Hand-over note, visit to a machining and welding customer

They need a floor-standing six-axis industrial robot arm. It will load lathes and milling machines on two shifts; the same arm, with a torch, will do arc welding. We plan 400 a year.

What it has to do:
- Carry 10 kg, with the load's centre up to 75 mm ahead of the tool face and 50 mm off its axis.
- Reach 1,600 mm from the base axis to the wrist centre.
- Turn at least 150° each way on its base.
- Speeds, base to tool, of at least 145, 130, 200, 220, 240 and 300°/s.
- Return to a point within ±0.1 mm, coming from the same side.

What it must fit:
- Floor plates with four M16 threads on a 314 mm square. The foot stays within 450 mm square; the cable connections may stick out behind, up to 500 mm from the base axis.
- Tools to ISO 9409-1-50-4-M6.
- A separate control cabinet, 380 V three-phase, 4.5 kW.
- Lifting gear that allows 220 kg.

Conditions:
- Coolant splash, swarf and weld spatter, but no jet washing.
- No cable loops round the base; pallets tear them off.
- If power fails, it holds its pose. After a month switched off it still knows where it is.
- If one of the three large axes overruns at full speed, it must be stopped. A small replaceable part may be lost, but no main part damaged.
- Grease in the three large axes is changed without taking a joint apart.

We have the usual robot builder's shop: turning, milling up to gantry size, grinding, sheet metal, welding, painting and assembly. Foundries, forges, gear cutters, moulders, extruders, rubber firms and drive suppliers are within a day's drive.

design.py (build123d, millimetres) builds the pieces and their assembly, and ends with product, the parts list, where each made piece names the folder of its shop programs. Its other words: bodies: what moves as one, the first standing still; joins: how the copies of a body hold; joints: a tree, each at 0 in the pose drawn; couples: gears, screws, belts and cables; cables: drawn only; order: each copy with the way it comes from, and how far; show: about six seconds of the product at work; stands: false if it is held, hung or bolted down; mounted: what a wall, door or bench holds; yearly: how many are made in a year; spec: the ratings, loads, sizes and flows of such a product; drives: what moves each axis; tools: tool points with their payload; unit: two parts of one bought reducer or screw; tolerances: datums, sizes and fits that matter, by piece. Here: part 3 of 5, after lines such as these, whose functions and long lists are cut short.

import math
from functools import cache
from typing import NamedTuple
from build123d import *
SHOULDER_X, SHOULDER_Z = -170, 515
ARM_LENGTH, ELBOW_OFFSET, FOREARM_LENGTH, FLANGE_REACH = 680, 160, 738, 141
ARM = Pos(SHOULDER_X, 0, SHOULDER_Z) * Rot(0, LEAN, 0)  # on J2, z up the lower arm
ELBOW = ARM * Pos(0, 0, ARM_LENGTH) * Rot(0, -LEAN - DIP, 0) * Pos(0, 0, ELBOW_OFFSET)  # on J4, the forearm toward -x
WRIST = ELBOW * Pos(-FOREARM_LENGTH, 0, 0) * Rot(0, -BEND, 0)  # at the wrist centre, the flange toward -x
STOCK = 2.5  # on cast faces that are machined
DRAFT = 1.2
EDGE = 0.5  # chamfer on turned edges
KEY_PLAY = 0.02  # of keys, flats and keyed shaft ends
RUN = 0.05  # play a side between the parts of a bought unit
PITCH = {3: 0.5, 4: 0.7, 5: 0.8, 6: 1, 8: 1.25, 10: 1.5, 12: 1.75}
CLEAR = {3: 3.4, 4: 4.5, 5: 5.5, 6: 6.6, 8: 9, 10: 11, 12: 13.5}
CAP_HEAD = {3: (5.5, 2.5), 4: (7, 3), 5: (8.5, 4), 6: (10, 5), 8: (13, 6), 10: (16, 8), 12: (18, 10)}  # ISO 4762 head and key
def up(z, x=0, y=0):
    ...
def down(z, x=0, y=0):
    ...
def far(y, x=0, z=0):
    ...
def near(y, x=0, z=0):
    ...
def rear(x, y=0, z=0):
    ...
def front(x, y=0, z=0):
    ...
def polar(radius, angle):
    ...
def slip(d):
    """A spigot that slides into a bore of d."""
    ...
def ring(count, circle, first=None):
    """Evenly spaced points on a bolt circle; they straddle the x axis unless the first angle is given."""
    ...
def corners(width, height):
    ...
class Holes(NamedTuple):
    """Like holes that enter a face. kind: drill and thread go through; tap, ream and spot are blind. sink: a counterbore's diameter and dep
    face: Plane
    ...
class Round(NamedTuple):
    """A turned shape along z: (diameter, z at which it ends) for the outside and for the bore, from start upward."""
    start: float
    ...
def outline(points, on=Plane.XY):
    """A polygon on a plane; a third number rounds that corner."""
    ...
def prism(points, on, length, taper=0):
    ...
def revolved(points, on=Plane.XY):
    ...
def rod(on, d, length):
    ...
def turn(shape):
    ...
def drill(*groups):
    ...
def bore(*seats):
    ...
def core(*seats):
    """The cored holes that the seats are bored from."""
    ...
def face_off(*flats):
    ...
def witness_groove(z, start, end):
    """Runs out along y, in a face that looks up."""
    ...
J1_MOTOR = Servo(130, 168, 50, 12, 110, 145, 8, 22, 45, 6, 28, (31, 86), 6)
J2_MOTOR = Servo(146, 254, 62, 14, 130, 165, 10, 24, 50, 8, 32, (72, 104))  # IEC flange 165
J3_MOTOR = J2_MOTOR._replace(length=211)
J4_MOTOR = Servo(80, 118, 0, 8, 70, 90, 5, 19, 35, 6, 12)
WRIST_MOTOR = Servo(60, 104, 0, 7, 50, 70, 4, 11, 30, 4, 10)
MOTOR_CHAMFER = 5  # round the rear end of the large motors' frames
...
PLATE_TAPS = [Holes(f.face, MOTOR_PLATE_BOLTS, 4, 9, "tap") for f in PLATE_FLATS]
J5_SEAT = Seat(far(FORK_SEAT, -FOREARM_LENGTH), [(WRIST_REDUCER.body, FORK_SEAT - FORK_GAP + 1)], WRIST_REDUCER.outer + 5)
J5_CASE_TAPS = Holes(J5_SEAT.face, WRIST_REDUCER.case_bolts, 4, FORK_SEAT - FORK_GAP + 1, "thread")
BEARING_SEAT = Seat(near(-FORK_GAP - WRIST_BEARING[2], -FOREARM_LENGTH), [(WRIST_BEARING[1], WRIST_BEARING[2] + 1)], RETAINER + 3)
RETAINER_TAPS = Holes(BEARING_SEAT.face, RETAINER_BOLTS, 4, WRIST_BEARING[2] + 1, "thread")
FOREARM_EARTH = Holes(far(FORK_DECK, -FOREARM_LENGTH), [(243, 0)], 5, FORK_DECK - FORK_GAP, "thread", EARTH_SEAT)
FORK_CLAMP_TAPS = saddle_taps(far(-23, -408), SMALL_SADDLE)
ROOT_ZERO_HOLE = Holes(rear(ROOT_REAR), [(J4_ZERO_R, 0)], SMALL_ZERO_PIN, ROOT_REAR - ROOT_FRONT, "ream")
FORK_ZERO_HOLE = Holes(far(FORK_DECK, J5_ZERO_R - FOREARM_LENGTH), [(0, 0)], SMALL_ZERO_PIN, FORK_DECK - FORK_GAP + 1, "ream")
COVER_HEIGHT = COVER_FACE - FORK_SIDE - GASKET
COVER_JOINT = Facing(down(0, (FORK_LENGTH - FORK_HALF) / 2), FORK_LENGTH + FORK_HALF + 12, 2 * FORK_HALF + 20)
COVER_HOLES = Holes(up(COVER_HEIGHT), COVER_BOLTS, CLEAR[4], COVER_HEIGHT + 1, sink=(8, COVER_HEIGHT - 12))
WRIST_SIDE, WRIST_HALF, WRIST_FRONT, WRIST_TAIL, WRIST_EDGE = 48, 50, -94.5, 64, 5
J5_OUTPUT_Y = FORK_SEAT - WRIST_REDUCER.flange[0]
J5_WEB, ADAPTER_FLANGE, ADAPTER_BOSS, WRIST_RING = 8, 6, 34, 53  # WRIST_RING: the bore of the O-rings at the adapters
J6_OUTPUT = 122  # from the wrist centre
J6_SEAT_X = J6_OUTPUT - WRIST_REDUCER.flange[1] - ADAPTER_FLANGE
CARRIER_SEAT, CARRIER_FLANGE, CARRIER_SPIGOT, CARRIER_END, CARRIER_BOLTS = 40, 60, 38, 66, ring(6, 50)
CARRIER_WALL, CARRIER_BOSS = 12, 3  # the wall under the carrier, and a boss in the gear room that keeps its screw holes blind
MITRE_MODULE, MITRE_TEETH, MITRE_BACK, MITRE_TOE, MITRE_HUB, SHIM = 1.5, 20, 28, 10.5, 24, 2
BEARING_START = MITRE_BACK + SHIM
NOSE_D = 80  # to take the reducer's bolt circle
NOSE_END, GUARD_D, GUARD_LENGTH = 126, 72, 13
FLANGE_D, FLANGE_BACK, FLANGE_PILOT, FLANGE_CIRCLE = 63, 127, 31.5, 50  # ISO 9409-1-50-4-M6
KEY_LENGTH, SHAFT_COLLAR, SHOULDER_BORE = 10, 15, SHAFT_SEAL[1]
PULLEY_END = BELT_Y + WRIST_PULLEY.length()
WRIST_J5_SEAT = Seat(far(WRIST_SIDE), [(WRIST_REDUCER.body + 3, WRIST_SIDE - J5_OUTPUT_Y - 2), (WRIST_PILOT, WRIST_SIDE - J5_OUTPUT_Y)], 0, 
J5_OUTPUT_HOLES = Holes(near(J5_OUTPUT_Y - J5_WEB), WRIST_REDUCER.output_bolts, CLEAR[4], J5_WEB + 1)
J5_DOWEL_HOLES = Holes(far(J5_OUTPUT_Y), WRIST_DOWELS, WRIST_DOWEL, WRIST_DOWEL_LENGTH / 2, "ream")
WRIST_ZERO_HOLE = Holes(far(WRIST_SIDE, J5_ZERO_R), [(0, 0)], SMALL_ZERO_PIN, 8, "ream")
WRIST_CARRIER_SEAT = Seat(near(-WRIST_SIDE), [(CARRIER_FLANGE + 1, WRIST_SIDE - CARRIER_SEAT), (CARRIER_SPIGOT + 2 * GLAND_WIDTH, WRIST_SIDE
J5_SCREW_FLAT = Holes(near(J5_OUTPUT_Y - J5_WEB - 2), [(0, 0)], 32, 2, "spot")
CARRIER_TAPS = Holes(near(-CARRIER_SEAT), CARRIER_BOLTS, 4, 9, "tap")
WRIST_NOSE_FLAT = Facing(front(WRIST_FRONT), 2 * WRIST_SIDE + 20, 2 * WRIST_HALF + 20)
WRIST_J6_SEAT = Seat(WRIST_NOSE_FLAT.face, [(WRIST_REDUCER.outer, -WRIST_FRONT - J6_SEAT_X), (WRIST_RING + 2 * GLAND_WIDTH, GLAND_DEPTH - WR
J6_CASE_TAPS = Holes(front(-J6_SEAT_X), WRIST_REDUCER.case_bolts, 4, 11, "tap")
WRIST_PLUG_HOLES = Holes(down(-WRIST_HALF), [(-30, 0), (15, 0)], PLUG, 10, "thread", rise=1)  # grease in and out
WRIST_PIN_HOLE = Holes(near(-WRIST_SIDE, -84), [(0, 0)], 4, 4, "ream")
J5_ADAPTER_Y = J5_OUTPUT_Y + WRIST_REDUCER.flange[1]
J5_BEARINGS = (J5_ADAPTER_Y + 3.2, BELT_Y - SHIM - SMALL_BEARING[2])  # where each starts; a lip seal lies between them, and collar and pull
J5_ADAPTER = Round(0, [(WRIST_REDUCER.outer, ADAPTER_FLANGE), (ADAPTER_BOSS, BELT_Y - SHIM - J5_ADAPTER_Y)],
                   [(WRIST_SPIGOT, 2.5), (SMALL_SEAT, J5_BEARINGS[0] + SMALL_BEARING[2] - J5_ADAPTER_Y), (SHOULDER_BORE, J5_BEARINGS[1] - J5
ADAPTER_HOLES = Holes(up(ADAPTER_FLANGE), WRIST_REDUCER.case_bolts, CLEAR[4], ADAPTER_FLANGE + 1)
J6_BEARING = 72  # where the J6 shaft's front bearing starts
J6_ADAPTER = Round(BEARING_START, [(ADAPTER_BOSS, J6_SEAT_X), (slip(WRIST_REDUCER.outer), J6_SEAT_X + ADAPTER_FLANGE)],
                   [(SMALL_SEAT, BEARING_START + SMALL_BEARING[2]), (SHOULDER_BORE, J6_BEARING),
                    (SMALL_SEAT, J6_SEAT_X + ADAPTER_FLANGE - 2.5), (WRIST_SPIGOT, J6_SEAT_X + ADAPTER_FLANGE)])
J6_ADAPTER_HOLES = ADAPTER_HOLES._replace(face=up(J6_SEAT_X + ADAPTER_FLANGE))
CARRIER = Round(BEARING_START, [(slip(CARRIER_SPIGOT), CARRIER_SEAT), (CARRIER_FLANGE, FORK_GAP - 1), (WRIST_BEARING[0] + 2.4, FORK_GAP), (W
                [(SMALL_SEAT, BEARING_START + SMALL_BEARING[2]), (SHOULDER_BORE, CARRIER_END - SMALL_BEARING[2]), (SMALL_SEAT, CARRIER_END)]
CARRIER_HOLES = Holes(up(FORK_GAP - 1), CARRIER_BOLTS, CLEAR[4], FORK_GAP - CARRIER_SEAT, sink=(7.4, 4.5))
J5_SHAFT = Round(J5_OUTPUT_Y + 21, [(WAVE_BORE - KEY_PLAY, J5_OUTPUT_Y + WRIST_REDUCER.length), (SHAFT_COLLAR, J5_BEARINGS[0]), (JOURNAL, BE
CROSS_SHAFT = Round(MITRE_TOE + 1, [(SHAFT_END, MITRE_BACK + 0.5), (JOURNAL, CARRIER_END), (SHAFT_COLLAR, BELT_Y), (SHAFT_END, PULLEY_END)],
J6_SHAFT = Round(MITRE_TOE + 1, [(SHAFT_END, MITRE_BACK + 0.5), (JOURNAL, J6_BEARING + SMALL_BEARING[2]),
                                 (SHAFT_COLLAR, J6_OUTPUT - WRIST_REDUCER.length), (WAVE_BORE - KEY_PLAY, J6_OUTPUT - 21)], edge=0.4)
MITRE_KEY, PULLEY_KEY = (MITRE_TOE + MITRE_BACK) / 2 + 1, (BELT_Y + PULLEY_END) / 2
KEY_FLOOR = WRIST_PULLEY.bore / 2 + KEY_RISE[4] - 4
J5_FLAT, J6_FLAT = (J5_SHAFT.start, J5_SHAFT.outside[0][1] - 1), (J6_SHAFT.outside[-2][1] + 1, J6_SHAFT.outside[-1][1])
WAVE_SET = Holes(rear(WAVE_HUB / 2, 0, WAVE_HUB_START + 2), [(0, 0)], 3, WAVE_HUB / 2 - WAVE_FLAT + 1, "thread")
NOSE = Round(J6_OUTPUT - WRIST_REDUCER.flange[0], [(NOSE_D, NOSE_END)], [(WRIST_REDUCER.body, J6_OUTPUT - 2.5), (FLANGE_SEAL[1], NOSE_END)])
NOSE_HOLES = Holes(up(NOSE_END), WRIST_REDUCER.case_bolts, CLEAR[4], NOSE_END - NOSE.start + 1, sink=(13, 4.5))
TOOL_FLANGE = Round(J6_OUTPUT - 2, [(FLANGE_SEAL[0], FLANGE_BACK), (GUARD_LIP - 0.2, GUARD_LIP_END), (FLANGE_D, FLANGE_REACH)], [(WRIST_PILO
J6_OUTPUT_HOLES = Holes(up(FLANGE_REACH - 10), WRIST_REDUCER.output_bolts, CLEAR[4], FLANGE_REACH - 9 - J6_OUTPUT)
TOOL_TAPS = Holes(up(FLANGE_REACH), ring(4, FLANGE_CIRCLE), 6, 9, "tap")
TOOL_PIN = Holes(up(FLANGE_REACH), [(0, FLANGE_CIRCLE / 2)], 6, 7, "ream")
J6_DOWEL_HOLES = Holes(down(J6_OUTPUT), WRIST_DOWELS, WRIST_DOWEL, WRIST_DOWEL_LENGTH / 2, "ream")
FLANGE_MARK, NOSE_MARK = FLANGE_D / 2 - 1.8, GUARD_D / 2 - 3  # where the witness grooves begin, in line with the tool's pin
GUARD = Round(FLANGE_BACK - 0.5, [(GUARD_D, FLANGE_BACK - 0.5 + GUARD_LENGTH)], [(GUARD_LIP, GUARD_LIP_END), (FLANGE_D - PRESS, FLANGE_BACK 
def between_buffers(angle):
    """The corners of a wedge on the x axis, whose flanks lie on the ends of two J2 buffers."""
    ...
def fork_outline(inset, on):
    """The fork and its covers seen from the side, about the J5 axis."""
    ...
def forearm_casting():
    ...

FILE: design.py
def make_forearm():
    with BuildPart() as p:
        add(forearm_casting())
        face_off(*FORK_FACES, *PLATE_FLATS)
        r = ROLL_SEAL[0] / 2
        add(revolved([(r - 1, J4_OUTPUT_X + 3), (r, J4_OUTPUT_X + 2), (r, ROOT_REAR), (ROOT_LUG[1] + 1, ROOT_REAR), (ROOT_LUG[1] + 1, J4_OUTPUT_X + 3)], rear(0)), mode=Mode.SUBTRACT)
        bore(ROLL_SEAT, J4_TUBE_SEAT, J5_SEAT, BEARING_SEAT)
        drill(J4_OUTPUT_TAPS, *COVER_TAPS, *PLATE_TAPS, J5_CASE_TAPS, RETAINER_TAPS, FOREARM_EARTH, FORK_CLAMP_TAPS, ROOT_ZERO_HOLE, FORK_ZERO_HOLE)
    return p.part


@cache
def side_cover_skin():
    with BuildPart() as p:
        rows = [(-STOCK, 0), (COVER_SKIRT, 0.4), (COVER_HEIGHT - 9, 6), (COVER_HEIGHT - 3, 10.5), (COVER_HEIGHT, COVER_BEVEL)]
        loft([fork_outline(inset, up(z)) for z, inset in rows], ruled=True)
    return p.part


@cache
def side_cover_casting():
    with BuildPart() as p:
        add(side_cover_skin())
        rows = [(-STOCK - 1, FORK_RIM), (14, FORK_RIM + 1.5), (COVER_HEIGHT - COVER_WALL - 4, FORK_RIM + 4), (COVER_HEIGHT - COVER_WALL, COVER_BEVEL + 3)]
        loft([fork_outline(inset, up(z)) for z, inset in rows], ruled=True, mode=Mode.SUBTRACT)
    return p.part


def make_side_cover():
    with BuildPart() as p:
        add(side_cover_casting())
        face_off(COVER_JOINT)
        drill(COVER_HOLES)
    return p.part


@cache
def wrist_skin():
    h, x0 = WRIST_HALF + 0.5, WRIST_FRONT - STOCK - 1
    with BuildSketch(near(0)) as s:
        Circle(WRIST_TAIL)
        with Locations((x0, 0)):
            Rectangle(-x0, 2 * h, align=(Align.MIN, Align.CENTER))
        Rectangle(400, 2 * h, mode=Mode.INTERSECT)
        fillet(s.vertices().group_by(Axis.X)[-1], 20)
    with BuildPart() as p:
        extrude(s.sketch, WRIST_SIDE, taper=DRAFT)
        fillet(p.edges().group_by(Axis.Y)[0].filter_by(lambda e: e.center().X > WRIST_FRONT), WRIST_EDGE)
        mirror(about=Plane.XZ)
    return p.part


@cache
def wrist_casting():
    z = WRIST_HALF - ALU_WALL - 1
    with BuildPart() as p:
        add(wrist_skin())
        add(prism([(-64, -z, 8), (34, -z, 10), (56, -16, 10), (56, 16, 10), (34, z, 10), (-64, z, 8)], near(J5_OUTPUT_Y - J5_WEB - 2), J5_OUTPUT_Y - J5_WEB - 2 + CARRIER_SEAT - CARRIER_WALL), mode=Mode.SUBTRACT)
        add(Solid.make_cone(CARRIER_FLANGE / 2 + CARRIER_BOSS, CARRIER_FLANGE / 2, CARRIER_BOSS, far(CARRIER_WALL - CARRIER_SEAT)))
        core(WRIST_J5_SEAT, WRIST_CARRIER_SEAT, WRIST_J6_SEAT)
    return p.part


def make_wrist_body():
    with BuildPart() as p:
        add(wrist_casting())
        face_off(WRIST_NOSE_FLAT)
        bore(WRIST_J5_SEAT, WRIST_CARRIER_SEAT, WRIST_J6_SEAT)
        drill(J5_SCREW_FLAT, J5_OUTPUT_HOLES, J5_DOWEL_HOLES, CARRIER_TAPS, J6_CASE_TAPS, WRIST_PLUG_HOLES, WRIST_PIN_HOLE, WRIST_ZERO_HOLE)
    return p.part


# ================================================================ turned pieces
def keyway(bore_d, key, start, end):
    """A DIN 6885 keyway on the +x side of a bore."""
    add(prism([(0, -key / 2), (bore_d / 2 + KEY_RISE[key] + KEY_ROOM, -key / 2), (bore_d / 2 + KEY_RISE[key] + KEY_ROOM, key / 2), (0, key / 2)], up(start), end - start), mode=Mode.SUBTRACT)


def key_shape(on, width, length, height):
    """A round-ended key that lies along the y axis of its plane."""
    with BuildPart() as p:
        with BuildSketch(on):
            SlotOverall(length, width, rotation=90)
        extrude(amount=height)
    return p.part


def tooth_gaps(teeth, length):
    """The gaps between involute teeth; a tooth stands on +x."""
    pitch, angle = MODULE * teeth / 2, math.radians(PRESSURE_ANGLE)
    base, root, tip = pitch * math.cos(angle), pitch - 1.25 * MODULE, pitch + 1.2 * MODULE

    def half_gap(r):
        a = math.acos(min(base / r, 1))
        return math.degrees((math.pi * MODULE / 2 + BACKLASH) / (2 * pitch) + math.tan(a) - a - math.tan(angle) + angle)

    start = max(base, root + 0.35 * MODULE)
    flank = [(r, half_gap(r)) for r in (start + (tip - start) * k / 5 for k in range(6))]
    foot = (root, half_gap(start) * 0.4)
    with BuildSketch() as s:
        with BuildLine():
            for side in (1, -1):
                Spline(*[polar(r, side * a) for r, a in flank])
                RadiusArc(polar(foot[0], side * foot[1]), polar(flank[0][0], side * flank[0][1]), side * 0.55 * MODULE)
            Line(polar(foot[0], foot[1]), polar(foot[0], -foot[1]))
            Line(polar(tip, flank[-1][1]), polar(tip, -flank[-1][1]))
        make_face()
    with BuildPart() as p:
        extrude(s.sketch, length, dir=(0, 0, 1))
    return [Rot(0, 0, (k + 0.5) * 360 / teeth) * p.part for k in range(teeth)]


def make_j1_pinion():
    with BuildPart() as p:
        turn(PINION)
        add(tooth_gaps(PINION_TEETH, PINION_WIDTH), mode=Mode.SUBTRACT)
        keyway(J1_MOTOR.shaft, J1_MOTOR.key, 0, PINION.bore[0][1])
        drill(PINION_SET)
    return p.part


def make_j1_centre_gear():
    with BuildPart() as p:
        turn(CENTRE_GEAR)
        add(tooth_gaps(GEAR_TEETH, GEAR_WIDTH), mode=Mode.SUBTRACT)
        drill(GEAR_HOLES)
    return p.part


def turned_piece(shape, *holes):
    with BuildPart() as p:
        turn(shape)
        drill(*holes)
    return p.part


def make_j1_cable_tube():
    return turned_piece(J1_TUBE)


def make_j4_cable_tube():
    return turned_piece(J4_TUBE)


def make_collar():
    return turned_piece(COLLAR, COLLAR_HOLES, J4_CASE_HOLES, COLLAR_ZERO_HOLE)


def make_j5_adapter():
    return turned_piece(J5_ADAPTER, ADAPTER_HOLES)


def make_j6_adapter():
    return turned_piece(J6_ADAPTER, J6_ADAPTER_HOLES)


def make_bearing_carrier():
    return turned_piece(CARRIER, CARRIER_HOLES)


def make_nose():
    with BuildPart() as p:
        turn(NOSE)
        drill(NOSE_HOLES)
        add(witness_groove(NOSE_END, NOSE_MARK, NOSE_D / 2), mode=Mode.SUBTRACT)
    return p.part

def make_tool_flange():
    with BuildPart() as p:
        turn(TOOL_FLANGE)
        drill(J6_OUTPUT_HOLES, J6_DOWEL_HOLES, TOOL_TAPS, TOOL_PIN)
        add(witness_groove(FLANGE_REACH, FLANGE_MARK, FLANGE_D / 2), mode=Mode.SUBTRACT)
    return p.part


def make_flange_guard():
    return turned_piece(GUARD)


def shaft(shape, keys, flat=None):
    with BuildPart() as p:
        turn(shape)
        add([key_shape(rear(KEY_FLOOR, 0, z), 4, KEY_LENGTH, 4) for z in keys], mode=Mode.SUBTRACT)
        if flat:
            add(prism([(WAVE_FLAT, -5), (5, -5), (5, 5), (WAVE_FLAT, 5)], up(flat[0]), flat[1] - flat[0]), mode=Mode.SUBTRACT)
    return p.part


def make_j5_shaft():
    return shaft(J5_SHAFT, [PULLEY_KEY], J5_FLAT)


def make_cross_shaft():
    return shaft(CROSS_SHAFT, [MITRE_KEY, PULLEY_KEY])


def make_j6_shaft():
    return shaft(J6_SHAFT, [MITRE_KEY], J6_FLAT)


# ================================================================ stop blocks
def j1_block_plan():
    """The foot's outer corners are cut back to follow the drum."""
    half = STUD_BUFFERS[1][0] / 2
    side = [(-half, STOP_FOOT[0] / 2, 3), (half - 10, STOP_FOOT[0] / 2, 3), (half, STOP_FOOT[0] / 6)]
    return outline(side + [(x, -y, *r) for x, y, *r in side[::-1]])


J1_BLOCK_HEIGHT = STOP_Z - STOP_FACE + STUD_BUFFERS[1][0] / 2


def make_j1_stop_block():
    """A foot on z = 0, and a tongue that carries a buffer on each side."""
    with BuildPart() as p:
        extrude(j1_block_plan(), J1_BLOCK_HEIGHT)
        for s in (1, -1):
            shoulder = [(s * STOP_TONGUE / 2, STOP_FOOT[1], STOP_ROOT), (s * STOP_FOOT[0], STOP_FOOT[1]), (s * STOP_FOOT[0], J1_BLOCK_HEIGHT + 1), (s * STOP_TONGUE / 2, J1_BLOCK_HEIGHT + 1)]
            add(prism(shoulder, rear(-STOP_FOOT[0] / 2), STOP_FOOT[0]), mode=Mode.SUBTRACT)
        drill(J1_BLOCK_HOLES, J1_BUFFER_TAP)
    return p.part


def j2_block_plan():
    with BuildSketch() as s:
        Circle(J2_STOP_RING[1])
        Circle(J2_STOP_RING[0], mode=Mode.SUBTRACT)
        add(outline(between_buffers(J2_BUFFER_ANGLE)), mode=Mode.INTERSECT)
    return s.sketch


def make_j2_stop_block():
    """A piece of a ring about the shoulder axis, with a buffer on each end."""
    with BuildPart() as p:
        extrude(j2_block_plan(), J2_BLOCK_HEIGHT)
        drill(J2_BLOCK_HOLES, *J2_BUFFER_TAPS)
    return p.part


# ================================================================ sheet pieces and the board
def disc(d, thickness, opening, bolts, screw):
    with BuildPart() as p:
        with BuildSketch():
            Circle(d / 2)
            Circle(opening / 2, mode=Mode.SUBTRACT)
            with Locations(*bolts):
                Circle(CLEAR[screw] / 2, mode=Mode.SUBTRACT)
        extrude(amount=thickness)
    return p.part


def make_shoulder_cover():
    return disc(2 * HUB_CROWN - 2, LID_SHEET, GROMMET_HOLE, HUB_COVER_BOLTS, 5)


def make_elbow_cover():
    return disc(2 * TOP_R - 2, LID_SHEET, GROMMET_HOLE, TOP_COVER_BOLTS, 5)


def make_bearing_retainer():
    return disc(RETAINER, RETAINER_SHEET, RETAINER_BORE, RETAINER_BOLTS, 4)


def make_cap_gasket():
    return disc(2 * (BARREL_R - GASKET_OUTER), GASKET, CAP_SPIGOT, CAP_BOLTS, 5)


def make_cover_gasket():
    with BuildPart() as p:
        extrude(fork_outline(GASKET_OUTER, Plane.XY), GASKET)
        extrude(fork_outline(GASKET_INNER, Plane.XY), GASKET, mode=Mode.SUBTRACT)
        drill(Holes(up(GASKET), COVER_BOLTS, CLEAR[4], 1))
    return p.part


def belt_lid(thickness, opening=None):
    with BuildPart() as p:
        with BuildSketch():
            RectangleRounded(*BELT_COVER, BELT_CORNER)
            if opening:
                RectangleRounded(*opening, BELT_CORNER, mode=Mode.SUBTRACT)
            with Locations(*BELT_COVER_BOLTS):
                Circle(CLEAR[4] / 2, mode=Mode.SUBTRACT)
        extrude(amount=thickness)
    return p.part


def make_belt_cover():
    return belt_lid(BELT_COVER_SHEET)


def make_belt_gasket():
    return belt_lid(GASKET, BELT_WINDOW)


MOTOR_PLATE_TAPS = Holes(up(MOTOR_PLATE_SHEET), WRIST_MOTOR.bolts(), WRIST_MOTOR.screw, MOTOR_PLATE_SHEET + 1, "thread")
J4_PLATE_TAPS = Holes(up(J4_PLATE_SHEET), J4_MOTOR.bolts(), J4_MOTOR.screw, J4_PLATE_SHEET + 1, "thread")


def slotted_plate(size, thickness, motor, slots, taps):
    """Carries a motor and slides along x to tension its belt."""
    with BuildPart() as p:
        with BuildSketch():
            RectangleRounded(*size, 6)
            Circle(motor.pilot / 2 + 0.15, mode=Mode.SUBTRACT)
            with Locations(*slots):
                SlotCenterToCenter(SLOT_TRAVEL, motor.screw + 0.8, mode=Mode.SUBTRACT)
        extrude(amount=thickness)
        drill(taps)
    return p.part


def make_motor_plate():
    return slotted_plate(MOTOR_PLATE, MOTOR_PLATE_SHEET, WRIST_MOTOR, MOTOR_PLATE_BOLTS, MOTOR_PLATE_TAPS)


def make_j4_motor_plate():
    return slotted_plate(J4_PLATE, J4_PLATE_SHEET, J4_MOTOR, J4_PLATE_BOLTS, J4_PLATE_TAPS)


HOOD_PLACES = [(y, HOOD_Z - BOX_MID) for y in (HOOD_Y, -HOOD_Y)]  # power, signals
HOOD_TAPS = Holes(up(PLATE_SHEET), [(x + a, y + b) for x, y in HOOD_PLACES for a, b in HOOD_BOLTS], 4, PLATE_SHEET + 1, "thread")


def make_connector_plate():
    with BuildPart() as p:
        with BuildSketch():
            RectangleRounded(2 * BOX_HALF, BOX_TOP - BOX_LOW, BOX_CORNER)
            with Locations(*HOOD_PLACES):
                RectangleRounded(*INSERT_WINDOW, 2, mode=Mode.SUBTRACT)
            with Locations(*PANEL_BOLTS):
                Circle(CLEAR[5] / 2, mode=Mode.SUBTRACT)
            with Locations(EARTH_AT):
                Circle(EARTH_STUD[0] / 2, mode=Mode.SUBTRACT)
        extrude(amount=PLATE_SHEET)
        drill(HOOD_TAPS)
    return p.part


TRAY_BOARD_Y = BOARD_Y - TRAY_Y  # the board's middle, from the tray's front
TRAY_HOLES = [(x, y + TRAY_BOARD_Y) for x, y in BOARD_BOLTS]
TRAY_WING, STANDOFF_HOLE = 5, 4.2


def make_battery_tray():
    """The front stands on y = 0; the tongue lies on z = 0 and carries the board."""
    t, r = TRAY_SHEET, TRAY_BEND
    with BuildPart() as p:
        tail = [(t - TRAY_LENGTH, t, r), (t - TRAY_LENGTH, TRAY_TAIL), (-TRAY_LENGTH, TRAY_TAIL), (-TRAY_LENGTH, 0, r + t)]
        add(prism([*tail, (t, 0, r + t), (t, TRAY_HEIGHT), (0, TRAY_HEIGHT), (0, t, r)], rear(-TRAY_WIDTH / 2), TRAY_WIDTH))
        add(prism([(*c, 3) for c in corners(*TAIL_WINDOW)], far(-TRAY_LENGTH, 0, TAIL_WINDOW_Z), t), mode=Mode.SUBTRACT)
        add(prism([(a * TRAY_FRONT / 2, z, 2) for a, z in ((-1, TRAY_WING), (1, TRAY_WING), (1, TRAY_HEIGHT), (-1, TRAY_HEIGHT))], near(t), t))
        drill(Holes(up(t), TRAY_HOLES, STANDOFF_HOLE, t + 1), Holes(far(t, 0, TRAY_TAPS.face.origin.Z - TRAY_Z), TRAY_TAPS.points, CLEAR[4], t + 1))
    return p.part


def make_battery_board():
    with BuildPart() as p:
        with BuildSketch():
            Rectangle(*BOARD)
            with Locations(*BOARD_BOLTS):
                Circle(1.6, mode=Mode.SUBTRACT)
            with Locations(*HOLDER_PEGS):
                Circle(HOLDER_PEG / 2, mode=Mode.SUBTRACT)
        extrude(amount=BOARD_SHEET)
    return p.part


# ================================================================ bought parts
def servo_plugs(m):
    """Where the power and the encoder cable leave a motor, each as a plane that looks out of its socket."""
    if m.cap:
        return [near(-m.plug_at[1], s * 0.14 * m.frame, m.length - m.plug_at[0]) for s in (-1, 1)]
    if m.frame > WRIST_MOTOR.frame:
        return [up(m.length + 8, 22, s * 8) for s in (-1, 1)]
    return [rear(18, m.frame / 2 + 6, m.length - back) for back in (34, 14)]


def servo_inside(m):
    """Shaft, rotor, brake disc and encoder disc as (diameter, end)."""
    end = m.length - m.cap
    return [(m.shaft, 0.16 * end), (0.48 * m.frame, 0.6 * end), (m.shaft, 0.68 * end), (0.6 * m.frame, 0.72 * end), (m.shaft, m.length - 14), (0.36 * m.frame, m.length - 11)]


@cache
def servo_case(m):
    """Flange face on z = 0, body toward +z."""
    half, end = m.frame / 2, m.length - m.cap
    bolt = m.circle / 2 / math.sqrt(2)
    flute = bolt - CAP_HEAD[m.screw][0] / 2 - 0.02 * m.frame
    with BuildPart() as p:
        with BuildSketch() as face:
            Rectangle(m.frame, m.frame)
            chamfer(face.vertices(), 0.06 * m.frame)
        extrude(amount=m.flange)
        with BuildSketch() as frame:
            Rectangle(m.frame, m.frame)
            with Locations(*corners(2 * (flute + half), 2 * (flute + half))):
                RectangleRounded(m.frame, m.frame, 0.075 * m.frame, mode=Mode.SUBTRACT)
            chamfer(frame.vertices().filter_by(lambda v: max(abs(v.X), abs(v.Y)) > half - 0.01), 0.035 * m.frame)
        extrude(amount=end)
        add(rod(down(0), slip(m.pilot), m.pilot_height))
        if m.cap:
            with BuildPart(mode=Mode.SUBTRACT):
                add(prism(corners(m.frame + 2, m.frame + 2), up(end - MOTOR_CHAMFER), MOTOR_CHAMFER))
                add(prism(corners(m.frame, m.frame), up(end - MOTOR_CHAMFER), MOTOR_CHAMFER, 45), mode=Mode.SUBTRACT)
            add(revolved([(0, end), (0.41 * m.frame, end), (0.39 * m.frame, end + 0.3 * m.cap, 8), (0.32 * m.frame, end + 0.55 * m.cap, 8), (0.31 * m.frame, m.length, 3), (0, m.length)]))
            back, out = m.plug_at
            terminal_box = [(a * 0.26 * m.frame, y, 7) for a, y in ((-1, 0.17 * m.frame - out), (1, 0.17 * m.frame - out), (1, -0.1 * m.frame), (-1, -0.1 * m.frame))]
            add(prism(terminal_box, up(m.length - back - 0.6 * m.plug), 1.2 * m.plug))
        elif m.frame == WRIST_MOTOR.frame:
            add([prism(corners(20, 14), far(half - 1, 0, plug.origin.Z), 12) for plug in servo_plugs(m)])
        add([rod(plug.offset(-0.22 * m.frame), m.plug, 0.22 * m.frame) for plug in servo_plugs(m)])
        room = Round(-m.pilot_height, [(d + (2 * RUN if d == m.shaft else 1.5), z + (-0.5 if d == m.shaft else 0.5)) for d, z in servo_inside(m)], edge=0)
        add(revolved(room.points()), mode=Mode.SUBTRACT)
        drill(Holes(up(m.flange), m.bolts(), CLEAR[m.screw], m.flange + 1))
    return p.part


END_SCREW = Holes(down(-J2_MOTOR.shaft_length), [(0, 0)], 6, 19, "tap")


@cache
def servo_rotor(m):
    with BuildPart() as p:
        turn(Round(-m.shaft_length, servo_inside(m)))
        add(key_shape(rear(m.shaft / 2 - 2, 0, -m.shaft_length / 2 - 4), m.key - KEY_PLAY, m.shaft_length - 14, KEY_RISE[m.key] + 2))
        if m.frame == J2_MOTOR.frame:
            drill(END_SCREW)
    return p.part


def output_taps(u):
    return Holes(down(0), u.output_bolts, u.output_screw, 2.2 * u.output_screw + 1, "tap")


def spigot_groove(u):
    """z of the O-ring on a case's spigot."""
    return u.flange[1] + 6


def cycloid_case(u):
    groove = spigot_groove(u)
    with BuildPart() as p:
        turn(Round(6, [(slip(u.body), u.flange[0]), (u.outer, u.flange[1]), (slip(u.body), groove - GLAND_WIDTH / 2), (u.body - 2 * GLAND_DEPTH, groove + GLAND_WIDTH / 2), (slip(u.body), u.length)],
                   [(u.output + 2 * RUN, 20), (u.output + 8 + 2 * RUN, u.length - 20), (u.output + 2 * RUN, u.length)], 0.3))
        drill(Holes(down(u.flange[0]), u.case_bolts, CLEAR[u.case_screw], u.flange[1] - u.flange[0] + 1))
    return p.part


def face_groove(bore_d, on=Plane.XY):
    add(revolved([(bore_d / 2 + a, b) for a, b in ((0, 0), (GLAND_WIDTH, 0), (GLAND_WIDTH, GLAND_DEPTH), (0, GLAND_DEPTH))], on), mode=Mode.SUBTRACT)


def cycloid_output(u, bore_steps, dowel, face_ring, *passages):
    with BuildPart() as p:
        turn(Round(0, [(slip(u.output), 20 + RUN), (u.output + 8, u.length - 20 - RUN), (slip(u.output), u.length - 2)], list(bore_steps)))
        face_groove(face_ring)
        drill(output_taps(u), Holes(down(0), [dowel], DOWEL, DOWEL_LENGTH / 2 + 1, "spot"), *passages)
    return p.part


J1_FACE_RING, FACE_RING = 80, 32  # bores of the O-rings on the outputs
CARRIER_PASSAGES = Holes(down(0), ring(3, 2 * OUTLET_R, OUTLET_ANGLE), 8, J1_REDUCER.length)  # through which the grease leaves
SLEEVE_TOP = GEAR_Z + SLEEVE_PILOT - J1_FACE
SLEEVE_TAPS = Holes(up(SLEEVE_TOP), GEAR_BOLTS, 6, SLEEVE_TOP - J1_REDUCER.length, "thread")
INPUT_GEAR = Round(-84, [(20, -60), (INPUT_HUB, -6)], [(CLEAR[6], -J2_MOTOR.shaft_length), (J2_MOTOR.shaft, -6)])  # from the motor's face


def make_j1_output():
    return cycloid_output(J1_REDUCER, ((TUBE_D + 2, 28), (70 + 2 * RUN, J1_REDUCER.length - 2)), J1_DOWEL[0], J1_FACE_RING, CARRIER_PASSAGES)


def make_j1_input_sleeve():
    return turned_piece(Round(28 + RUN, [(70, J1_REDUCER.length), (slip(SLEEVE_D), SLEEVE_TOP)], [(SLEEVE_BORE, SLEEVE_TOP)]), SLEEVE_TAPS)


def shoulder_output(u, motor_z, dowel):
    return cycloid_output(u, ((21, motor_z + INPUT_GEAR.outside[0][1] - 1), (INPUT_HUB + 2 * RUN, u.length - 2)), dowel[0], FACE_RING)


def make_j2_output():
    return shoulder_output(J2_REDUCER, J2_OUTPUT_Y - J2_MOTOR_Y, J2_DOWEL)


def make_j3_output():
    return shoulder_output(J3_REDUCER, J3_OUTPUT_Y - J3_MOTOR_Y, J3_DOWEL)


@cache
def make_input_gear():
    with BuildPart() as p:
        turn(INPUT_GEAR)
        keyway(J2_MOTOR.shaft, J2_MOTOR.key, -J2_MOTOR.shaft_length, 0)
    return p.part


J4_UNIT_TAPS = Holes(up(J4_UNIT_LENGTH), J4_CASE_BOLTS, 6, 12, "tap")


def make_j4_case():
    return turned_piece(Round(12.5, [(100, 18 + RUN), (106, 24 - RUN), (100, 28.5), (J4_UNIT_RING, J4_UNIT_LENGTH), (slip(J4_UNIT_SPIGOT), J4_UNIT_LENGTH + 4)],
                              [(70, 40), (J4_SHAFT + 2 * RUN, J4_UNIT_LENGTH + 4)]), J4_UNIT_TAPS)


def make_j4_output():
    return turned_piece(Round(0, [(slip(J4_UNIT_D), J4_UNIT_FLANGE), (120, 28)], [(J4_SHAFT + 2 * RUN, 8), (70, 12), (100 + 2 * RUN, 18), (106 + 2 * RUN, 24), (100 + 2 * RUN, 28)]),
                        Holes(up(J4_UNIT_FLANGE), J4_OUTPUT_BOLTS, CLEAR[5], J4_UNIT_FLANGE + 1))


def make_j4_wave_generator():
    seat = J4_SHAFT_END - J4_PULLEY.length()
    with BuildPart() as p:
        turn(Round(2, [(J4_SHAFT, 8 + RUN), (70 - 2 * RUN, 40 - RUN), (J4_SHAFT, J4_SHAFT_END)], [(J4_SHAFT_BORE, J4_SHAFT_END)]))
        add(key_shape(rear(J4_SHAFT / 2 - 2, 0, (seat + J4_SHAFT_END) / 2), J4_PULLEY.key - KEY_PLAY, J4_PULLEY.length() - 4, KEY_RISE[J4_PULLEY.key] + 2))
    return p.part


@cache
def make_wrist_unit_case():
    u = WRIST_REDUCER
    with BuildPart() as p:
        turn(Round(3, [(slip(u.body), u.flange[0]), (slip(u.outer), u.flange[1]), (slip(WRIST_SPIGOT), u.length)],
                   [(u.output + 2 * RUN, 8), (46 + 2 * RUN, 14), (u.output + 2 * RUN, u.length)], 0.3))
        face_groove(WRIST_RING, down(u.flange[1]))
        drill(Holes(up(u.flange[1]), u.case_bolts, CLEAR[4], u.flange[1] - u.flange[0] + 1))
    return p.part


@cache
def make_wrist_unit_output():
    u = WRIST_REDUCER
    return turned_piece(Round(0, [(slip(u.output), 8 + RUN), (46, 14 - RUN), (slip(u.output), 19.5)], edge=0.3), output_taps(u),
                        Holes(down(0), WRIST_DOWELS, WRIST_DOWEL, WRIST_DOWEL_LENGTH / 2 + 1, "spot"))


@cache
def make_wrist_wave_generator():
    u = WRIST_REDUCER
    with BuildPart() as p:
        turn(Round(20, [(u.output, WAVE_HUB_START), (WAVE_HUB, u.length)], [(WAVE_BORE, u.length)], 0.3))
        add(prism([(WAVE_FLAT + KEY_PLAY, -4), (5, -4), (5, 4), (WAVE_FLAT + KEY_PLAY, 4)], up(21), u.length - 23))
        drill(WAVE_SET)
    return p.part


MITRE_SET = Holes(far(MITRE_HUB / 2, 0, MITRE_BACK - 5), [(0, 0)], 4, 7.5, "thread")


@cache
def make_mitre_gear():
    """Its cone's apex lies at the origin."""
    m, lean = MITRE_MODULE, math.sqrt(0.5)
    pitch, toe = m * MITRE_TEETH / 2, 0.67
    flank = [(-1.5 * m, 0.93 * m), (-0.6 * m, 0.88 * m), (0, 0.73 * m), (0.5 * m, 0.54 * m), (m, 0.29 * m)]  # height, half thickness
    heel = [Vector(pitch + h * lean, s * t, pitch - h * lean) for s in (1, -1) for h, t in flank[::s]]
    tooth = Solid.make_loft([Wire.make_polygon([v * k for v in heel]) for k in (toe, 1)], ruled=True)
    root_r, root_z = pitch - 1.25 * m * lean, pitch + 1.25 * m * lean
    with BuildPart() as p:
        r = WRIST_PULLEY.bore / 2
        revolve(outline([(r, root_z * toe), (root_r * toe, root_z * toe), (root_r, root_z), (MITRE_HUB / 2, root_z + root_r - MITRE_HUB / 2), (MITRE_HUB / 2, MITRE_BACK), (r, MITRE_BACK)], Plane.XZ), Axis.Z)
        add([Rot(0, 0, 360 * k / MITRE_TEETH) * tooth for k in range(MITRE_TEETH)])
        keyway(WRIST_PULLEY.bore, 4, MITRE_TOE, MITRE_BACK)
        drill(MITRE_SET)
    return p.part


@cache
def pulley(w):
    tooth, r, start = HTD[w.pitch], w.outside() / 2, w.hub_length + w.rim
    depth, radius = tooth.groove
    centre, (out, side) = r - depth + radius, polar(radius, 90 + GROOVE_FLARE)
    mouth = (centre + out + 2 * depth, side + 2 * depth * math.tan(math.radians(GROOVE_FLARE)))
    with BuildSketch() as groove:
        with BuildLine():
            ThreePointArc((centre + out, side), (r - depth, 0), (centre + out, -side))
            Polyline((centre + out, -side), (mouth[0], -mouth[1]), mouth, (centre + out, side))
        make_face()
    with BuildPart() as p:
        with BuildSketch(up(start)) as teeth:
            Circle(r)
            add([Rot(0, 0, 90 + 360 * k / w.teeth) * groove.sketch for k in range(w.teeth)], mode=Mode.SUBTRACT)
            fillet(teeth.vertices().filter_by(lambda v: math.hypot(v.X, v.Y) > r - 0.001 and abs(v.Y) > 0.001), tooth.tip)
        extrude(amount=w.width)
        add(rod(up(w.hub_length), w.flange, w.rim))
        if w.hub:
            add(rod(up(0), w.hub, w.hub_length))
        drill(Holes(up(w.length()), [(0, 0)], w.bore, w.length()), w.set_hole())
        keyway(w.bore, w.key, 0, w.length())
    return p.part


def belt(first, second, span, width):
    """Round a pulley at the origin and one at +x."""
    back, (height, radius) = HTD[first.pitch].back, HTD[first.pitch].belt  # teeth on the free runs only
    r1, r2 = first.outside() / 2, second.outside() / 2
    angle = math.degrees(math.acos((r1 - r2) / span))
    with BuildPart() as p:
        for grow, mode in ((back, Mode.ADD), (0, Mode.SUBTRACT)):
            (ax, ay), (bx, by) = polar(r1 + grow, angle), polar(r2 + grow, angle)
            with BuildSketch() as s:
                with BuildLine():
                    ThreePointArc((ax, ay), (-r1 - grow, 0), (ax, -ay))
                    Line((ax, -ay), (span + bx, -by))
                    ThreePointArc((span + bx, -by), (span + r2 + grow, 0), (span + bx, by))
                    Line((span + bx, by), (ax, ay))
                make_face()
            extrude(amount=width, dir=(0, 0, 1), mode=mode)
        run = [k * first.pitch for k in range(4, int(span / first.pitch) - 3)]
        spots = [(ax + (span + bx - ax) * t / span, s * (ay + (by - ay) * t / span - height + radius)) for t in run for s in (1, -1)]
        add([rod(up(0, x, y), 2 * radius, width) for x, y in spots])
    return p.part


def raceway(size, play=0):
    """A deep-groove bearing's inner ring from outside, as (diameter, end)."""
    d, outer, width = size
    shoulder, groove = d + 0.32 * (outer - d), d + 0.2 * (outer - d)
    return [(shoulder + 2 * play, width / 3 + play), (groove + 2 * play, 2 * width / 3 - play), (shoulder + 2 * play, width)]


@cache
def bearing_inner(size):
    return turned_piece(Round(0, raceway(size), [(size[0], size[2])], 0.2))


@cache
def bearing_outer(size):
    """With its balls and seals."""
    d, outer, width = size
    land, (*race, (shoulder, _)) = outer - 0.26 * (outer - d), raceway(size, RUN)
    return turned_piece(Round(0, [(outer, width)], [(land, 0.3), *race, (shoulder, width - 0.3), (land, width)], 0.2))


@cache
def lip_seal(size):
    d, outer, width = size
    r, wall = d / 2, 0.16 * (outer - d)
    return revolved([(r + 0.4, 0), (outer / 2, 0), (outer / 2, width), (outer / 2 - wall, width), (outer / 2 - wall, 0.35 * width), (r + wall, 0.35 * width), (r + wall, 0.9 * width), (r, 0.9 * width), (r, 0.5 * width)])


@cache
def o_ring(bore_d):
    with BuildPart() as p:
        Torus((bore_d + CORD) / 2, CORD / 2)
    return p.part


@cache
def grommet(hole, bore_d):
    """Its barb snaps behind a sheet and grips in a thicker wall."""
    r = hole / 2
    outside = [(r - 1, -8), (r + GROMMET_BARB, -4.5), (r + GROMMET_BARB, -3.2), (r, -3.2), (r, 0), (r + 3.5, 0), (r + 3.5, 2), (r + 2.5, 3)]
    return revolved([*outside, (bore_d / 2, 3), (bore_d / 2, -8)])


@cache
def saddle(size):
    """Stands on z = 0 and holds the cables at one end of the length that twists."""
    bundle, pitch = size
    r, t, ear = bundle / 2, SADDLE_SHEET, (pitch + SADDLE_WIDTH) / 2
    with BuildPart() as p:
        inside = [(r, 0), (r, bundle, r - 0.5), (-r, bundle, r - 0.5), (-r, 0)]
        outside = [(-r - t, t), (-r - t, bundle + t, r + t - 0.5), (r + t, bundle + t, r + t - 0.5), (r + t, t)]
        add(prism([(ear, 0), *inside, (-ear, 0), (-ear, t), *outside, (ear, t)], rear(-SADDLE_WIDTH / 2), SADDLE_WIDTH))
        drill(Holes(up(t), [(0, s * pitch / 2) for s in (1, -1)], CLEAR[5], t + 1))
    return p.part


@cache
def edge_bush(tube_d, bore_d):
    """Pressed into a tube that ends on z = 0; the cables run on its rounded lip."""
    r, inner, lip = (bore_d + BUSH_PRESS) / 2, bore_d / 2 - BUSH_WALL, tube_d / 2 - EDGE
    return revolved([(r - EDGE, -BUSH_LENGTH), (r, 2 - BUSH_LENGTH), (r, 0), (lip, 0), (lip, BUSH_LIP, 1), (inner, BUSH_LIP, BUSH_LIP), (inner, -BUSH_LENGTH, 1)])


def stud_thread(d, length):
    return [{"male": True, "d": d, "pitch": PITCH[d], "from": [0, 0, 0], "to": [0, 0, -length]}]


@cache
def stud_buffer(axis):
    d, height, stud, length = STUD_BUFFERS[axis]
    return turned_piece(Round(-length, [(stud, 0), (d, height)]))


@cache
def make_j2_buffer():
    with BuildPart() as p:
        add(prism([(*c, 2) for c in corners(*J2_BUFFER[:2])], Plane.XY, J2_BUFFER[2]))
        drill(Holes(up(J2_BUFFER[2]), J2_BUFFER_BOLTS, CLEAR[5], J2_BUFFER[2], sink=(9.5, J2_BUFFER[2] - J2_BUFFER_FLOOR)))
    return p.part


FITTING, FITTING_THREAD, GREASE_TUBE = 12, 7, 8  # push-in fittings and their nylon tube


def make_outlet_fitting():
    return turned_piece(Round(-FITTING_THREAD, [(PLUG, 0), (FITTING, 16)], [(5, 4), (GREASE_TUBE, 16)]))


def make_outlet_elbow():
    """Its tube leaves toward +x."""
    height = DECK_UNDER - OUTLET_Z
    with BuildPart() as p:
        turn(Round(-FITTING_THREAD, [(PLUG, 0), (FITTING, height + FITTING / 2 + 1)]))
        add(rod(rear(0, 0, height), FITTING - 1, 20))
        add([rod(down(height + 2), 5, height + FITTING_THREAD + 2), rod(rear(0, 0, height), 4, 8), rod(rear(8, 0, height), GREASE_TUBE, 12)], mode=Mode.SUBTRACT)
    return p.part


def make_zero_plug():
    return turned_piece(Round(-6, [(SMALL_ZERO_PIN + 0.3, 0), (8, 2)], edge=0.3))


@cache
def make_wrist_socket():
    with BuildPart() as p:
        turn(Round(-SOCKET_BODY[1], [(SOCKET_BODY[0], 1), SOCKET_THREAD]))
        add(prism([(*c, 3) for c in corners(SOCKET_FLANGE[0], SOCKET_FLANGE[0])], Plane.XY, SOCKET_FLANGE[1]))
        drill(Holes(up(SOCKET_FLANGE[1]), SOCKET_BOLTS, CLEAR[3], SOCKET_FLANGE[1]))
    return p.part


def coupling_thread(male):
    return [{"male": male, "d": SOCKET_THREAD[0], "pitch": 1, "from": [0, 0, SOCKET_THREAD[1] - PLUG_OVERLAP], "to": [0, 0, SOCKET_THREAD[1]]}]


@cache
def make_wrist_plug():
    start = SOCKET_THREAD[1] - PLUG_OVERLAP
    with BuildPart() as p:
        turn(Round(start, [(WRIST_PLUG[0], start + 20), (WRIST_PLUG[0] - 3, start + WRIST_PLUG[1])]))
        add(rod(up(start), SOCKET_THREAD[0], PLUG_OVERLAP), mode=Mode.SUBTRACT)
    return p.part


EARTH_TERMINALS = [(k - (EARTH_WAYS - 1) / 2) * EARTH_PITCH for k in range(EARTH_WAYS)]


def make_earth_bar():
    """The leads enter its side; each has a clamping screw of its own."""
    length, width, height = EARTH_BAR
    with BuildPart() as p:
        add(prism(corners(length, width), Plane.XY, height))
        add([rod(up(height, x), 5, 2) for x in EARTH_TERMINALS])
        add([rod(far(-width / 2, x, height / 2), 4, width) for x in EARTH_TERMINALS], mode=Mode.SUBTRACT)
        drill(Holes(up(height), EARTH_BAR_BOLTS, CLEAR[5], height))
    return p.part

@cache
def washer(size):
    d, outer, thickness = size
    return turned_piece(Round(0, [(outer, thickness)], [(d, thickness)], 0))


def make_earth_stud():
    return turned_piece(Round(0, [EARTH_STUD], edge=0))


def make_earth_nut():
    with BuildPart() as p:
        with BuildSketch():
            RegularPolygon(EARTH_NUT[0] / 2, 6, major_radius=False)
            Circle(EARTH_STUD[0] / 2, mode=Mode.SUBTRACT)
        extrude(amount=EARTH_NUT[1])
    return p.part


LUG_MOUTH = up(5, 12.5).rotated((0, 90 - LUG_ANGLE, 0))


@cache
def make_earth_lug():
    """A ring terminal; its barrel is bent up toward +x."""
    d, outer, _ = LOCK_WASHER
    with BuildPart() as p:
        with BuildSketch():
            Circle(outer / 2)
            Rectangle(outer, LUG_BARREL - 1, align=(Align.MIN, Align.CENTER))
            Circle(d / 2, mode=Mode.SUBTRACT)
        extrude(amount=LUG_SHEET)
        add(rod(LUG_MOUTH.offset(-5.5), LUG_BARREL, 5.5))
    return p.part


@cache
def cap_screw(d, length):
    head, key = CAP_HEAD[d]
    with BuildPart() as p:
        revolve(outline([(0, -length), (0.44 * d, -length), (d / 2, 0.06 * d - length), (d / 2, 0), (head / 2, 0), (head / 2, 0.9 * d), (head / 2 - 0.09 * d, d), (0, d)], Plane.XZ), Axis.Z)
        with BuildSketch(up(d)):
            RegularPolygon(key / 2, 6, major_radius=False)
        extrude(amount=-0.55 * d, mode=Mode.SUBTRACT)
    return p.part


@cache
def set_screw(d, length):
    with BuildPart() as p:
        turn(Round(-length, [(d, 0)], edge=0.1 * d))
        with BuildSketch():
            RegularPolygon(d / 4, 6, major_radius=False)
        extrude(amount=-0.45 * length, mode=Mode.SUBTRACT)
    return p.part


@cache
def dowel(d, length):
    return turned_piece(Round(0, [(d, length)], edge=min(EDGE, 0.1 * d)))


@cache
def make_diamond_pin():
    """A round shank, and a head that is relieved along x and bears on two lands."""
    shank = WRIST_DOWEL_LENGTH / 2
    slope = math.tan(math.radians(DIAMOND_ANGLE / 2))
    tip = (math.sqrt(DIAMOND_HEAD ** 2 - DIAMOND_LAND ** 2) + DIAMOND_LAND / slope) / 2
    with BuildPart() as p:
        turn(Round(0, [(WRIST_DOWEL, shank), (DIAMOND_HEAD, WRIST_DOWEL_LENGTH)]))
        with BuildSketch(up(shank)):
            Circle(WRIST_DOWEL)
            Polygon((tip * slope, 0), (0, tip), (-tip * slope, 0), (0, -tip), align=None, mode=Mode.SUBTRACT)
        extrude(amount=shank, mode=Mode.SUBTRACT)
    return p.part


@cache
def make_key():
    return key_shape(Plane.XY, 4, KEY_LENGTH, 4)


@cache
def make_standoff():
    return turned_piece(Round(0, [(STANDOFF_HOLE, STANDOFF)], [(3, STANDOFF)], 0))


@cache
def make_connector():
    """Bulkhead housing with its insert and locking levers; its flange lies on z = 0."""
    joint = HOUSING_LENGTH
    with BuildPart() as p:
        add(prism([(*c, 3) for c in corners(HOOD_WIDTH, HOUSING_HEIGHT)], Plane.XY, joint))
        add([prism([(*c, 4) for c in corners(22, 22)], up(HOUSING_FLANGE, x + math.copysign(6.5, x), y + math.copysign(6.5, y)), joint) for x, y in HOOD_BOLTS], mode=Mode.SUBTRACT)
        for s in (1, -1):
            lever = [(s * 12, joint - 16, 4), (s * 42, joint - 12, 4), (s * 42, joint + 18, 4), (s * 30, joint + 18, 4), (s * 28, joint - 2, 2), (s * 12, joint - 4, 4)]
            add([Rot(0, 0, angle) * shape for angle in (0, 180) for shape in (prism(lever, rear(HOOD_WIDTH / 2), 1.5), rod(rear(HOOD_WIDTH / 2, s * 36, joint + 12), 6, 3))])
        add(prism([(*c, 2) for c in corners(INSERT_WINDOW[0] - 1, INSERT_WINDOW[1] - 1)], down(0), HOUSING_SEAT + INSERT_DEPTH))
        drill(Holes(up(HOUSING_FLANGE), HOOD_BOLTS, CLEAR[4], HOUSING_FLANGE))
    return p.part


@cache
def make_connector_hood():
    """It comes off with the cabinet's cable."""
    h, tip = HOOD_HEIGHT / 2, HOOD_LENGTH
    with BuildPart() as p:
        add(prism([(-h, HOUSING_LENGTH), (h, HOUSING_LENGTH), (h, 50, 60), (h - 15, tip, 4), (15 - h, tip, 4), (-h, 50, 60)], rear(-HOOD_WIDTH / 2), HOOD_WIDTH))
        fillet(p.edges().filter_by(lambda e: abs(e.center().X) > 1 and e.center().Z > HOUSING_LENGTH + 1), 3)
        add(revolved([(0, tip), (14, tip), (14, tip + 10), (10, tip + HOOD_NOSE, 3), (0, tip + HOOD_NOSE)]))
    return p.part


@cache
def make_connector_gasket():
    with BuildPart() as p:
        with BuildSketch():
            RectangleRounded(HOOD_WIDTH - 1, HOUSING_HEIGHT - 1, 3)
            RectangleRounded(*INSERT_WINDOW, 2, mode=Mode.SUBTRACT)
            with Locations(*HOOD_BOLTS):
                Circle(CLEAR[4] / 2, mode=Mode.SUBTRACT)
        extrude(amount=HOUSING_GASKET)
    return p.part


# ================================================================ where things sit
def at(frame, plane):
    return frame * plane.location


def screws(frame, holes, lift=None):
    return [frame * place for place in (holes.seats() if lift is None else holes.places(lift))]


def over(places, height):
    return [place * Pos(0, 0, height) for place in places]


def bolts(frame, points):
    return [frame * Pos(x, y) for x, y in points]


def set_into(frame, hole, shaft_d, length):
    """A set screw whose tip bears on the shaft."""
    return frame * hole.places(shaft_d / 2 + length - hole.face.origin.dot(hole.face.z_dir))[0]


FLOOR = Location()
J1_UNIT, J1_MOTOR_PLACE = J1_CASE_AT.location, J1_MOTOR_AT.location
J1_PINION_PLACE = J1_MOTOR_PLACE * Pos(0, 0, GEAR_Z - J1_MOTOR_Z)
J1_GEAR_PLACE = J1_UNIT * Pos(0, 0, GEAR_Z - J1_FACE)
J2_UNIT, J2_OUTPUT = near(J2_OUTPUT_Y, SHOULDER_X, SHOULDER_Z).location, at(ARM, near(J2_OUTPUT_Y))
J2_MOTOR_PLACE = J2_MOTOR_SEAT.face.location
J3_UNIT, J3_OUTPUT = at(ELBOW, near(J3_OUTPUT_Y, 0, -ELBOW_OFFSET)), at(ARM, near(J3_OUTPUT_Y, 0, ARM_LENGTH))
J3_MOTOR_PLACE = at(ELBOW, J3_MOTOR_SEAT.face)
ROLL, J4_UNIT, J4_MOTOR_PLACE = at(ELBOW, rear(0)), at(ELBOW, rear(J4_OUTPUT_X)), at(ELBOW, rear(J4_MOTOR_X, -J4_SPAN))
J4_PLATE_PLACE = at(ELBOW, J4_BOX_TAPS.face)
CAP_PLACE = ROLL * Pos(0, 0, BARREL_REAR + GASKET_GAP)
J4_PULLEY_PLACE = J4_UNIT * Pos(0, 0, J4_SHAFT_END - J4_PULLEY.length())
J4_DRIVER_PLACE = at(ELBOW, front(J4_BELT_X + J4_DRIVER.length(), -J4_SPAN))
WRIST_MOTORS = [at(ELBOW, J5_MOTOR_AT), at(ELBOW, J6_MOTOR_AT)]
FORK_SIDES = [at(ELBOW, far(0, -FOREARM_LENGTH)), at(ELBOW, near(0, -FOREARM_LENGTH))]
J5_INPUT, CROSS, J6_AXIS = FORK_SIDES[0], at(WRIST, near(0)), at(WRIST, front(0))
J6_INPUT = J6_AXIS * Rot(0, 0, 180 / MITRE_TEETH)
J5_UNIT, J6_UNIT = J5_INPUT * Pos(0, 0, J5_OUTPUT_Y), at(J6_AXIS, down(J6_OUTPUT))
WAVE_PLACES = [J5_UNIT, at(J6_INPUT, down(J6_OUTPUT))]
PULLEY_PLACES = [at(m, down(MOTOR_SEAT + WRIST_PULLEY.length() - WRIST_PULLEY.width - BELT_Y)) for m in WRIST_MOTORS] + [at(s, down(PULLEY_END)) for s in (J5_INPUT, CROSS)]
KEY_PLACES = [at(s, rear(KEY_FLOOR, 0, z)) for s, z in ((J5_INPUT, PULLEY_KEY), (CROSS, PULLEY_KEY), (CROSS, MITRE_KEY), (J6_INPUT, MITRE_KEY))]
BEARING_PLACES = [s * Pos(0, 0, z) for s, starts in ((J5_INPUT, J5_BEARINGS), (CROSS, (BEARING_START, CARRIER_END - SMALL_BEARING[2])), (J6_AXIS, (BEARING_START, J6_BEARING))) for z in starts]
SHAFT_SEAL_PLACES = [at(BEARING_PLACES[k], down(-0.2)) for k in (1, 3)]  # each keeps the grease from a belt
J5_OUTPUT = at(WRIST, far(J5_OUTPUT_Y))
COVER_PLACES = [side * Pos(0, 0, FORK_SIDE + GASKET_GAP) for side in FORK_SIDES]
PLATE_PLACES = [at(ELBOW, f.face) for f in PLATE_FLATS]
ARM_COVERS = [at(ARM, HUB_COVER_SEAT.face), at(ARM, TOP_COVER_SEAT.face)]
PANEL = rear(BOX_REAR, 0, BOX_MID).location
TRAY = Pos(TOWER_X, TRAY_Y, TRAY_Z)
BOARD_PLACE = Pos(TOWER_X, BOARD_Y, TRAY_Z + STANDOFF)
J1_BLOCK, J2_BLOCK = Pos(STOP_R, 0, STOP_FACE), J2_STOP_AT.location
J1_BUFFERS = [at(J1_BLOCK * Rot(0, 0, angle), J1_BUFFER_TAP.face) for angle in (0, 180)]
J2_BUFFERS, J3_BUFFERS = [at(J2_BLOCK, taps.face) for taps in J2_BUFFER_TAPS], [at(ELBOW, taps.face) for taps in J3_BUFFER_TAPS]
OUTLET_ELBOW, OUTLET_FITTING = screws(FLOOR, DECK_OUTLET)[0] * Rot(0, 0, -OUTLET_ANGLE), at(DRUM_OUTLET.face.location, down(-OUTLET_BOSS[1]))
CLAMPS = [(FLOOR, SADDLE_TAPS), (FLOOR, ARM_CLAMP_TAPS), (FLOOR, TURRET_CLAMP_TAPS), (ELBOW, FORK_CLAMP_TAPS)]
CLAMP_PLACES = [at(frame, taps.face) for frame, taps in CLAMPS]
J1_MOUTHS = [down(DECK_UNDER).location, up(TUBE_TOP).location]
J4_MOUTHS = [at(ELBOW, front(J4_TUBE_X + J4_TUBE.start)), at(ELBOW, rear(J4_TUBE_X + J4_TUBE.bore[0][1]))]
SOCKET_PLACES, BELT_WINDOW_PLACE = screws(ELBOW, SOCKET_HOLES), at(ELBOW, BELT_COVER_AT)
HOUSINGS = bolts(PANEL * Pos(0, 0, HOUSING_SEAT), HOOD_PLACES)
EARTH_BAR_PLACE = BOX_EARTH.face.location * Pos(*EARTH_AT, -STOCK)
GEAR_ENDS = [at(m, down(INPUT_GEAR.start)) for m in (J2_MOTOR_PLACE, J3_MOTOR_PLACE)]
PANEL_EARTH = at(PANEL, down(0, *EARTH_AT)) * Rot(0, 0, -90)
EARTH_PLACES = [screws(frame, hole)[0] * Rot(0, 0, angle)
                for frame, hole, angle in ((FLOOR, TURRET_EARTH, 180), (ARM, ARM_EARTH, 90), (ELBOW, ELBOW_EARTH, 0), (ELBOW, FOREARM_EARTH, 0))] + [PANEL_EARTH]
FACE_RING_Z = GLAND_DEPTH - CORD / 2
WRIST_RINGS = [unit * Pos(0, 0, WRIST_REDUCER.flange[1] - FACE_RING_Z) for unit in (J5_UNIT, J6_UNIT)] + [J6_AXIS * Pos(0, 0, J6_SEAT_X - GLAND_DEPTH / 2)]

# Class 12.9 cap screws: thread, length, places. Screws and set screws are fitted with thread-locking compound, the earth screws dry.
# The faces of the wrist's outputs and its nose are joined with liquid gasket.
SCREWS = {
    "J1 output screw": (12, 35, screws(FLOOR, J1_OUTPUT_HOLES)),
    "J1 case screw": (10, 40, bolts(at(J1_UNIT, down(J1_REDUCER.flange[0])), J1_REDUCER.case_bolts)),
    "Centre gear screw": (6, 16, screws(J1_GEAR_PLACE, GEAR_HOLES)),
    "J1 motor screw": (8, 25, screws(FLOOR, J1_MOTOR_TAPS, J1_MOTOR.flange)),
    "J1 stop screw": (12, 30, screws(J1_BLOCK, J1_BLOCK_HOLES)),
    "J2 stop screw": (10, 60, screws(J2_BLOCK, J2_BLOCK_HOLES)),
    "Buffer screw": (5, 16, [p for taps in J2_BUFFER_TAPS for p in screws(J2_BLOCK, taps, J2_BUFFER_FLOOR)]),
    "J2 case screw": (8, 40, bolts(at(J2_UNIT, down(J2_REDUCER.flange[0])), J2_REDUCER.case_bolts)),
    "J2 motor screw": (10, 30, screws(FLOOR, J2_MOTOR_TAPS, J2_MOTOR.flange)),
    "J2 output screw": (10, 35, over(screws(ARM, J2_OUTPUT_HOLES), WASHERS[10][2])),
    "Input gear screw": (6, 50, over(GEAR_ENDS, SEAL_WASHER[2])),
    "J3 case screw": (6, 35, bolts(at(J3_UNIT, down(J3_REDUCER.flange[0])), J3_REDUCER.case_bolts)),
    "J3 motor screw": (10, 30, screws(ELBOW, J3_MOTOR_TAPS, J3_MOTOR.flange)),
    "J3 output screw": (8, 30, over(screws(ARM, J3_OUTPUT_HOLES), WASHERS[8][2])),
    "Arm cover screw": (5, 10, screws(ARM, HUB_COVER_TAPS, LID_SHEET) + screws(ARM, TOP_COVER_TAPS, LID_SHEET)),
    "Collar screw": (6, 25, screws(ROLL, COLLAR_HOLES)),
    "J4 case screw": (6, 20, screws(ROLL, J4_CASE_HOLES)),
    "J4 motor screw": (5, 14, screws(J4_PLATE_PLACE, J4_PLATE_TAPS, J4_MOTOR.flange)),
    "J4 plate screw": (5, 14, screws(ELBOW, J4_BOX_TAPS, J4_PLATE_SHEET)),
    "J4 output screw": (5, 25, screws(ELBOW, J4_OUTPUT_TAPS, J4_UNIT_FLANGE)),
    "Belt cover screw": (4, 10, screws(ELBOW, BELT_COVER_TAPS, GASKET_GAP + BELT_COVER_SHEET)),
    "Socket screw": (3, 10, screws(ELBOW, SOCKET_TAPS, SOCKET_FLANGE[1])),
    "Rear cap screw": (5, 20, screws(CAP_PLACE, CAP_HOLES)),
    "Wrist motor screw": (4, 12, [p for m in WRIST_MOTORS for p in bolts(m * Pos(0, 0, WRIST_MOTOR.flange), WRIST_MOTOR.bolts())]),
    "Motor plate screw": (4, 12, [p for taps in PLATE_TAPS for p in screws(ELBOW, taps, MOTOR_PLATE_SHEET)]),
    "J5 case screw": (4, 20, screws(J5_INPUT * Pos(0, 0, J5_ADAPTER_Y), ADAPTER_HOLES)),
    "J5 output screw": (4, 16, screws(WRIST, J5_OUTPUT_HOLES, WASHERS[4][2])),
    "Carrier screw": (4, 12, screws(CROSS, CARRIER_HOLES)),
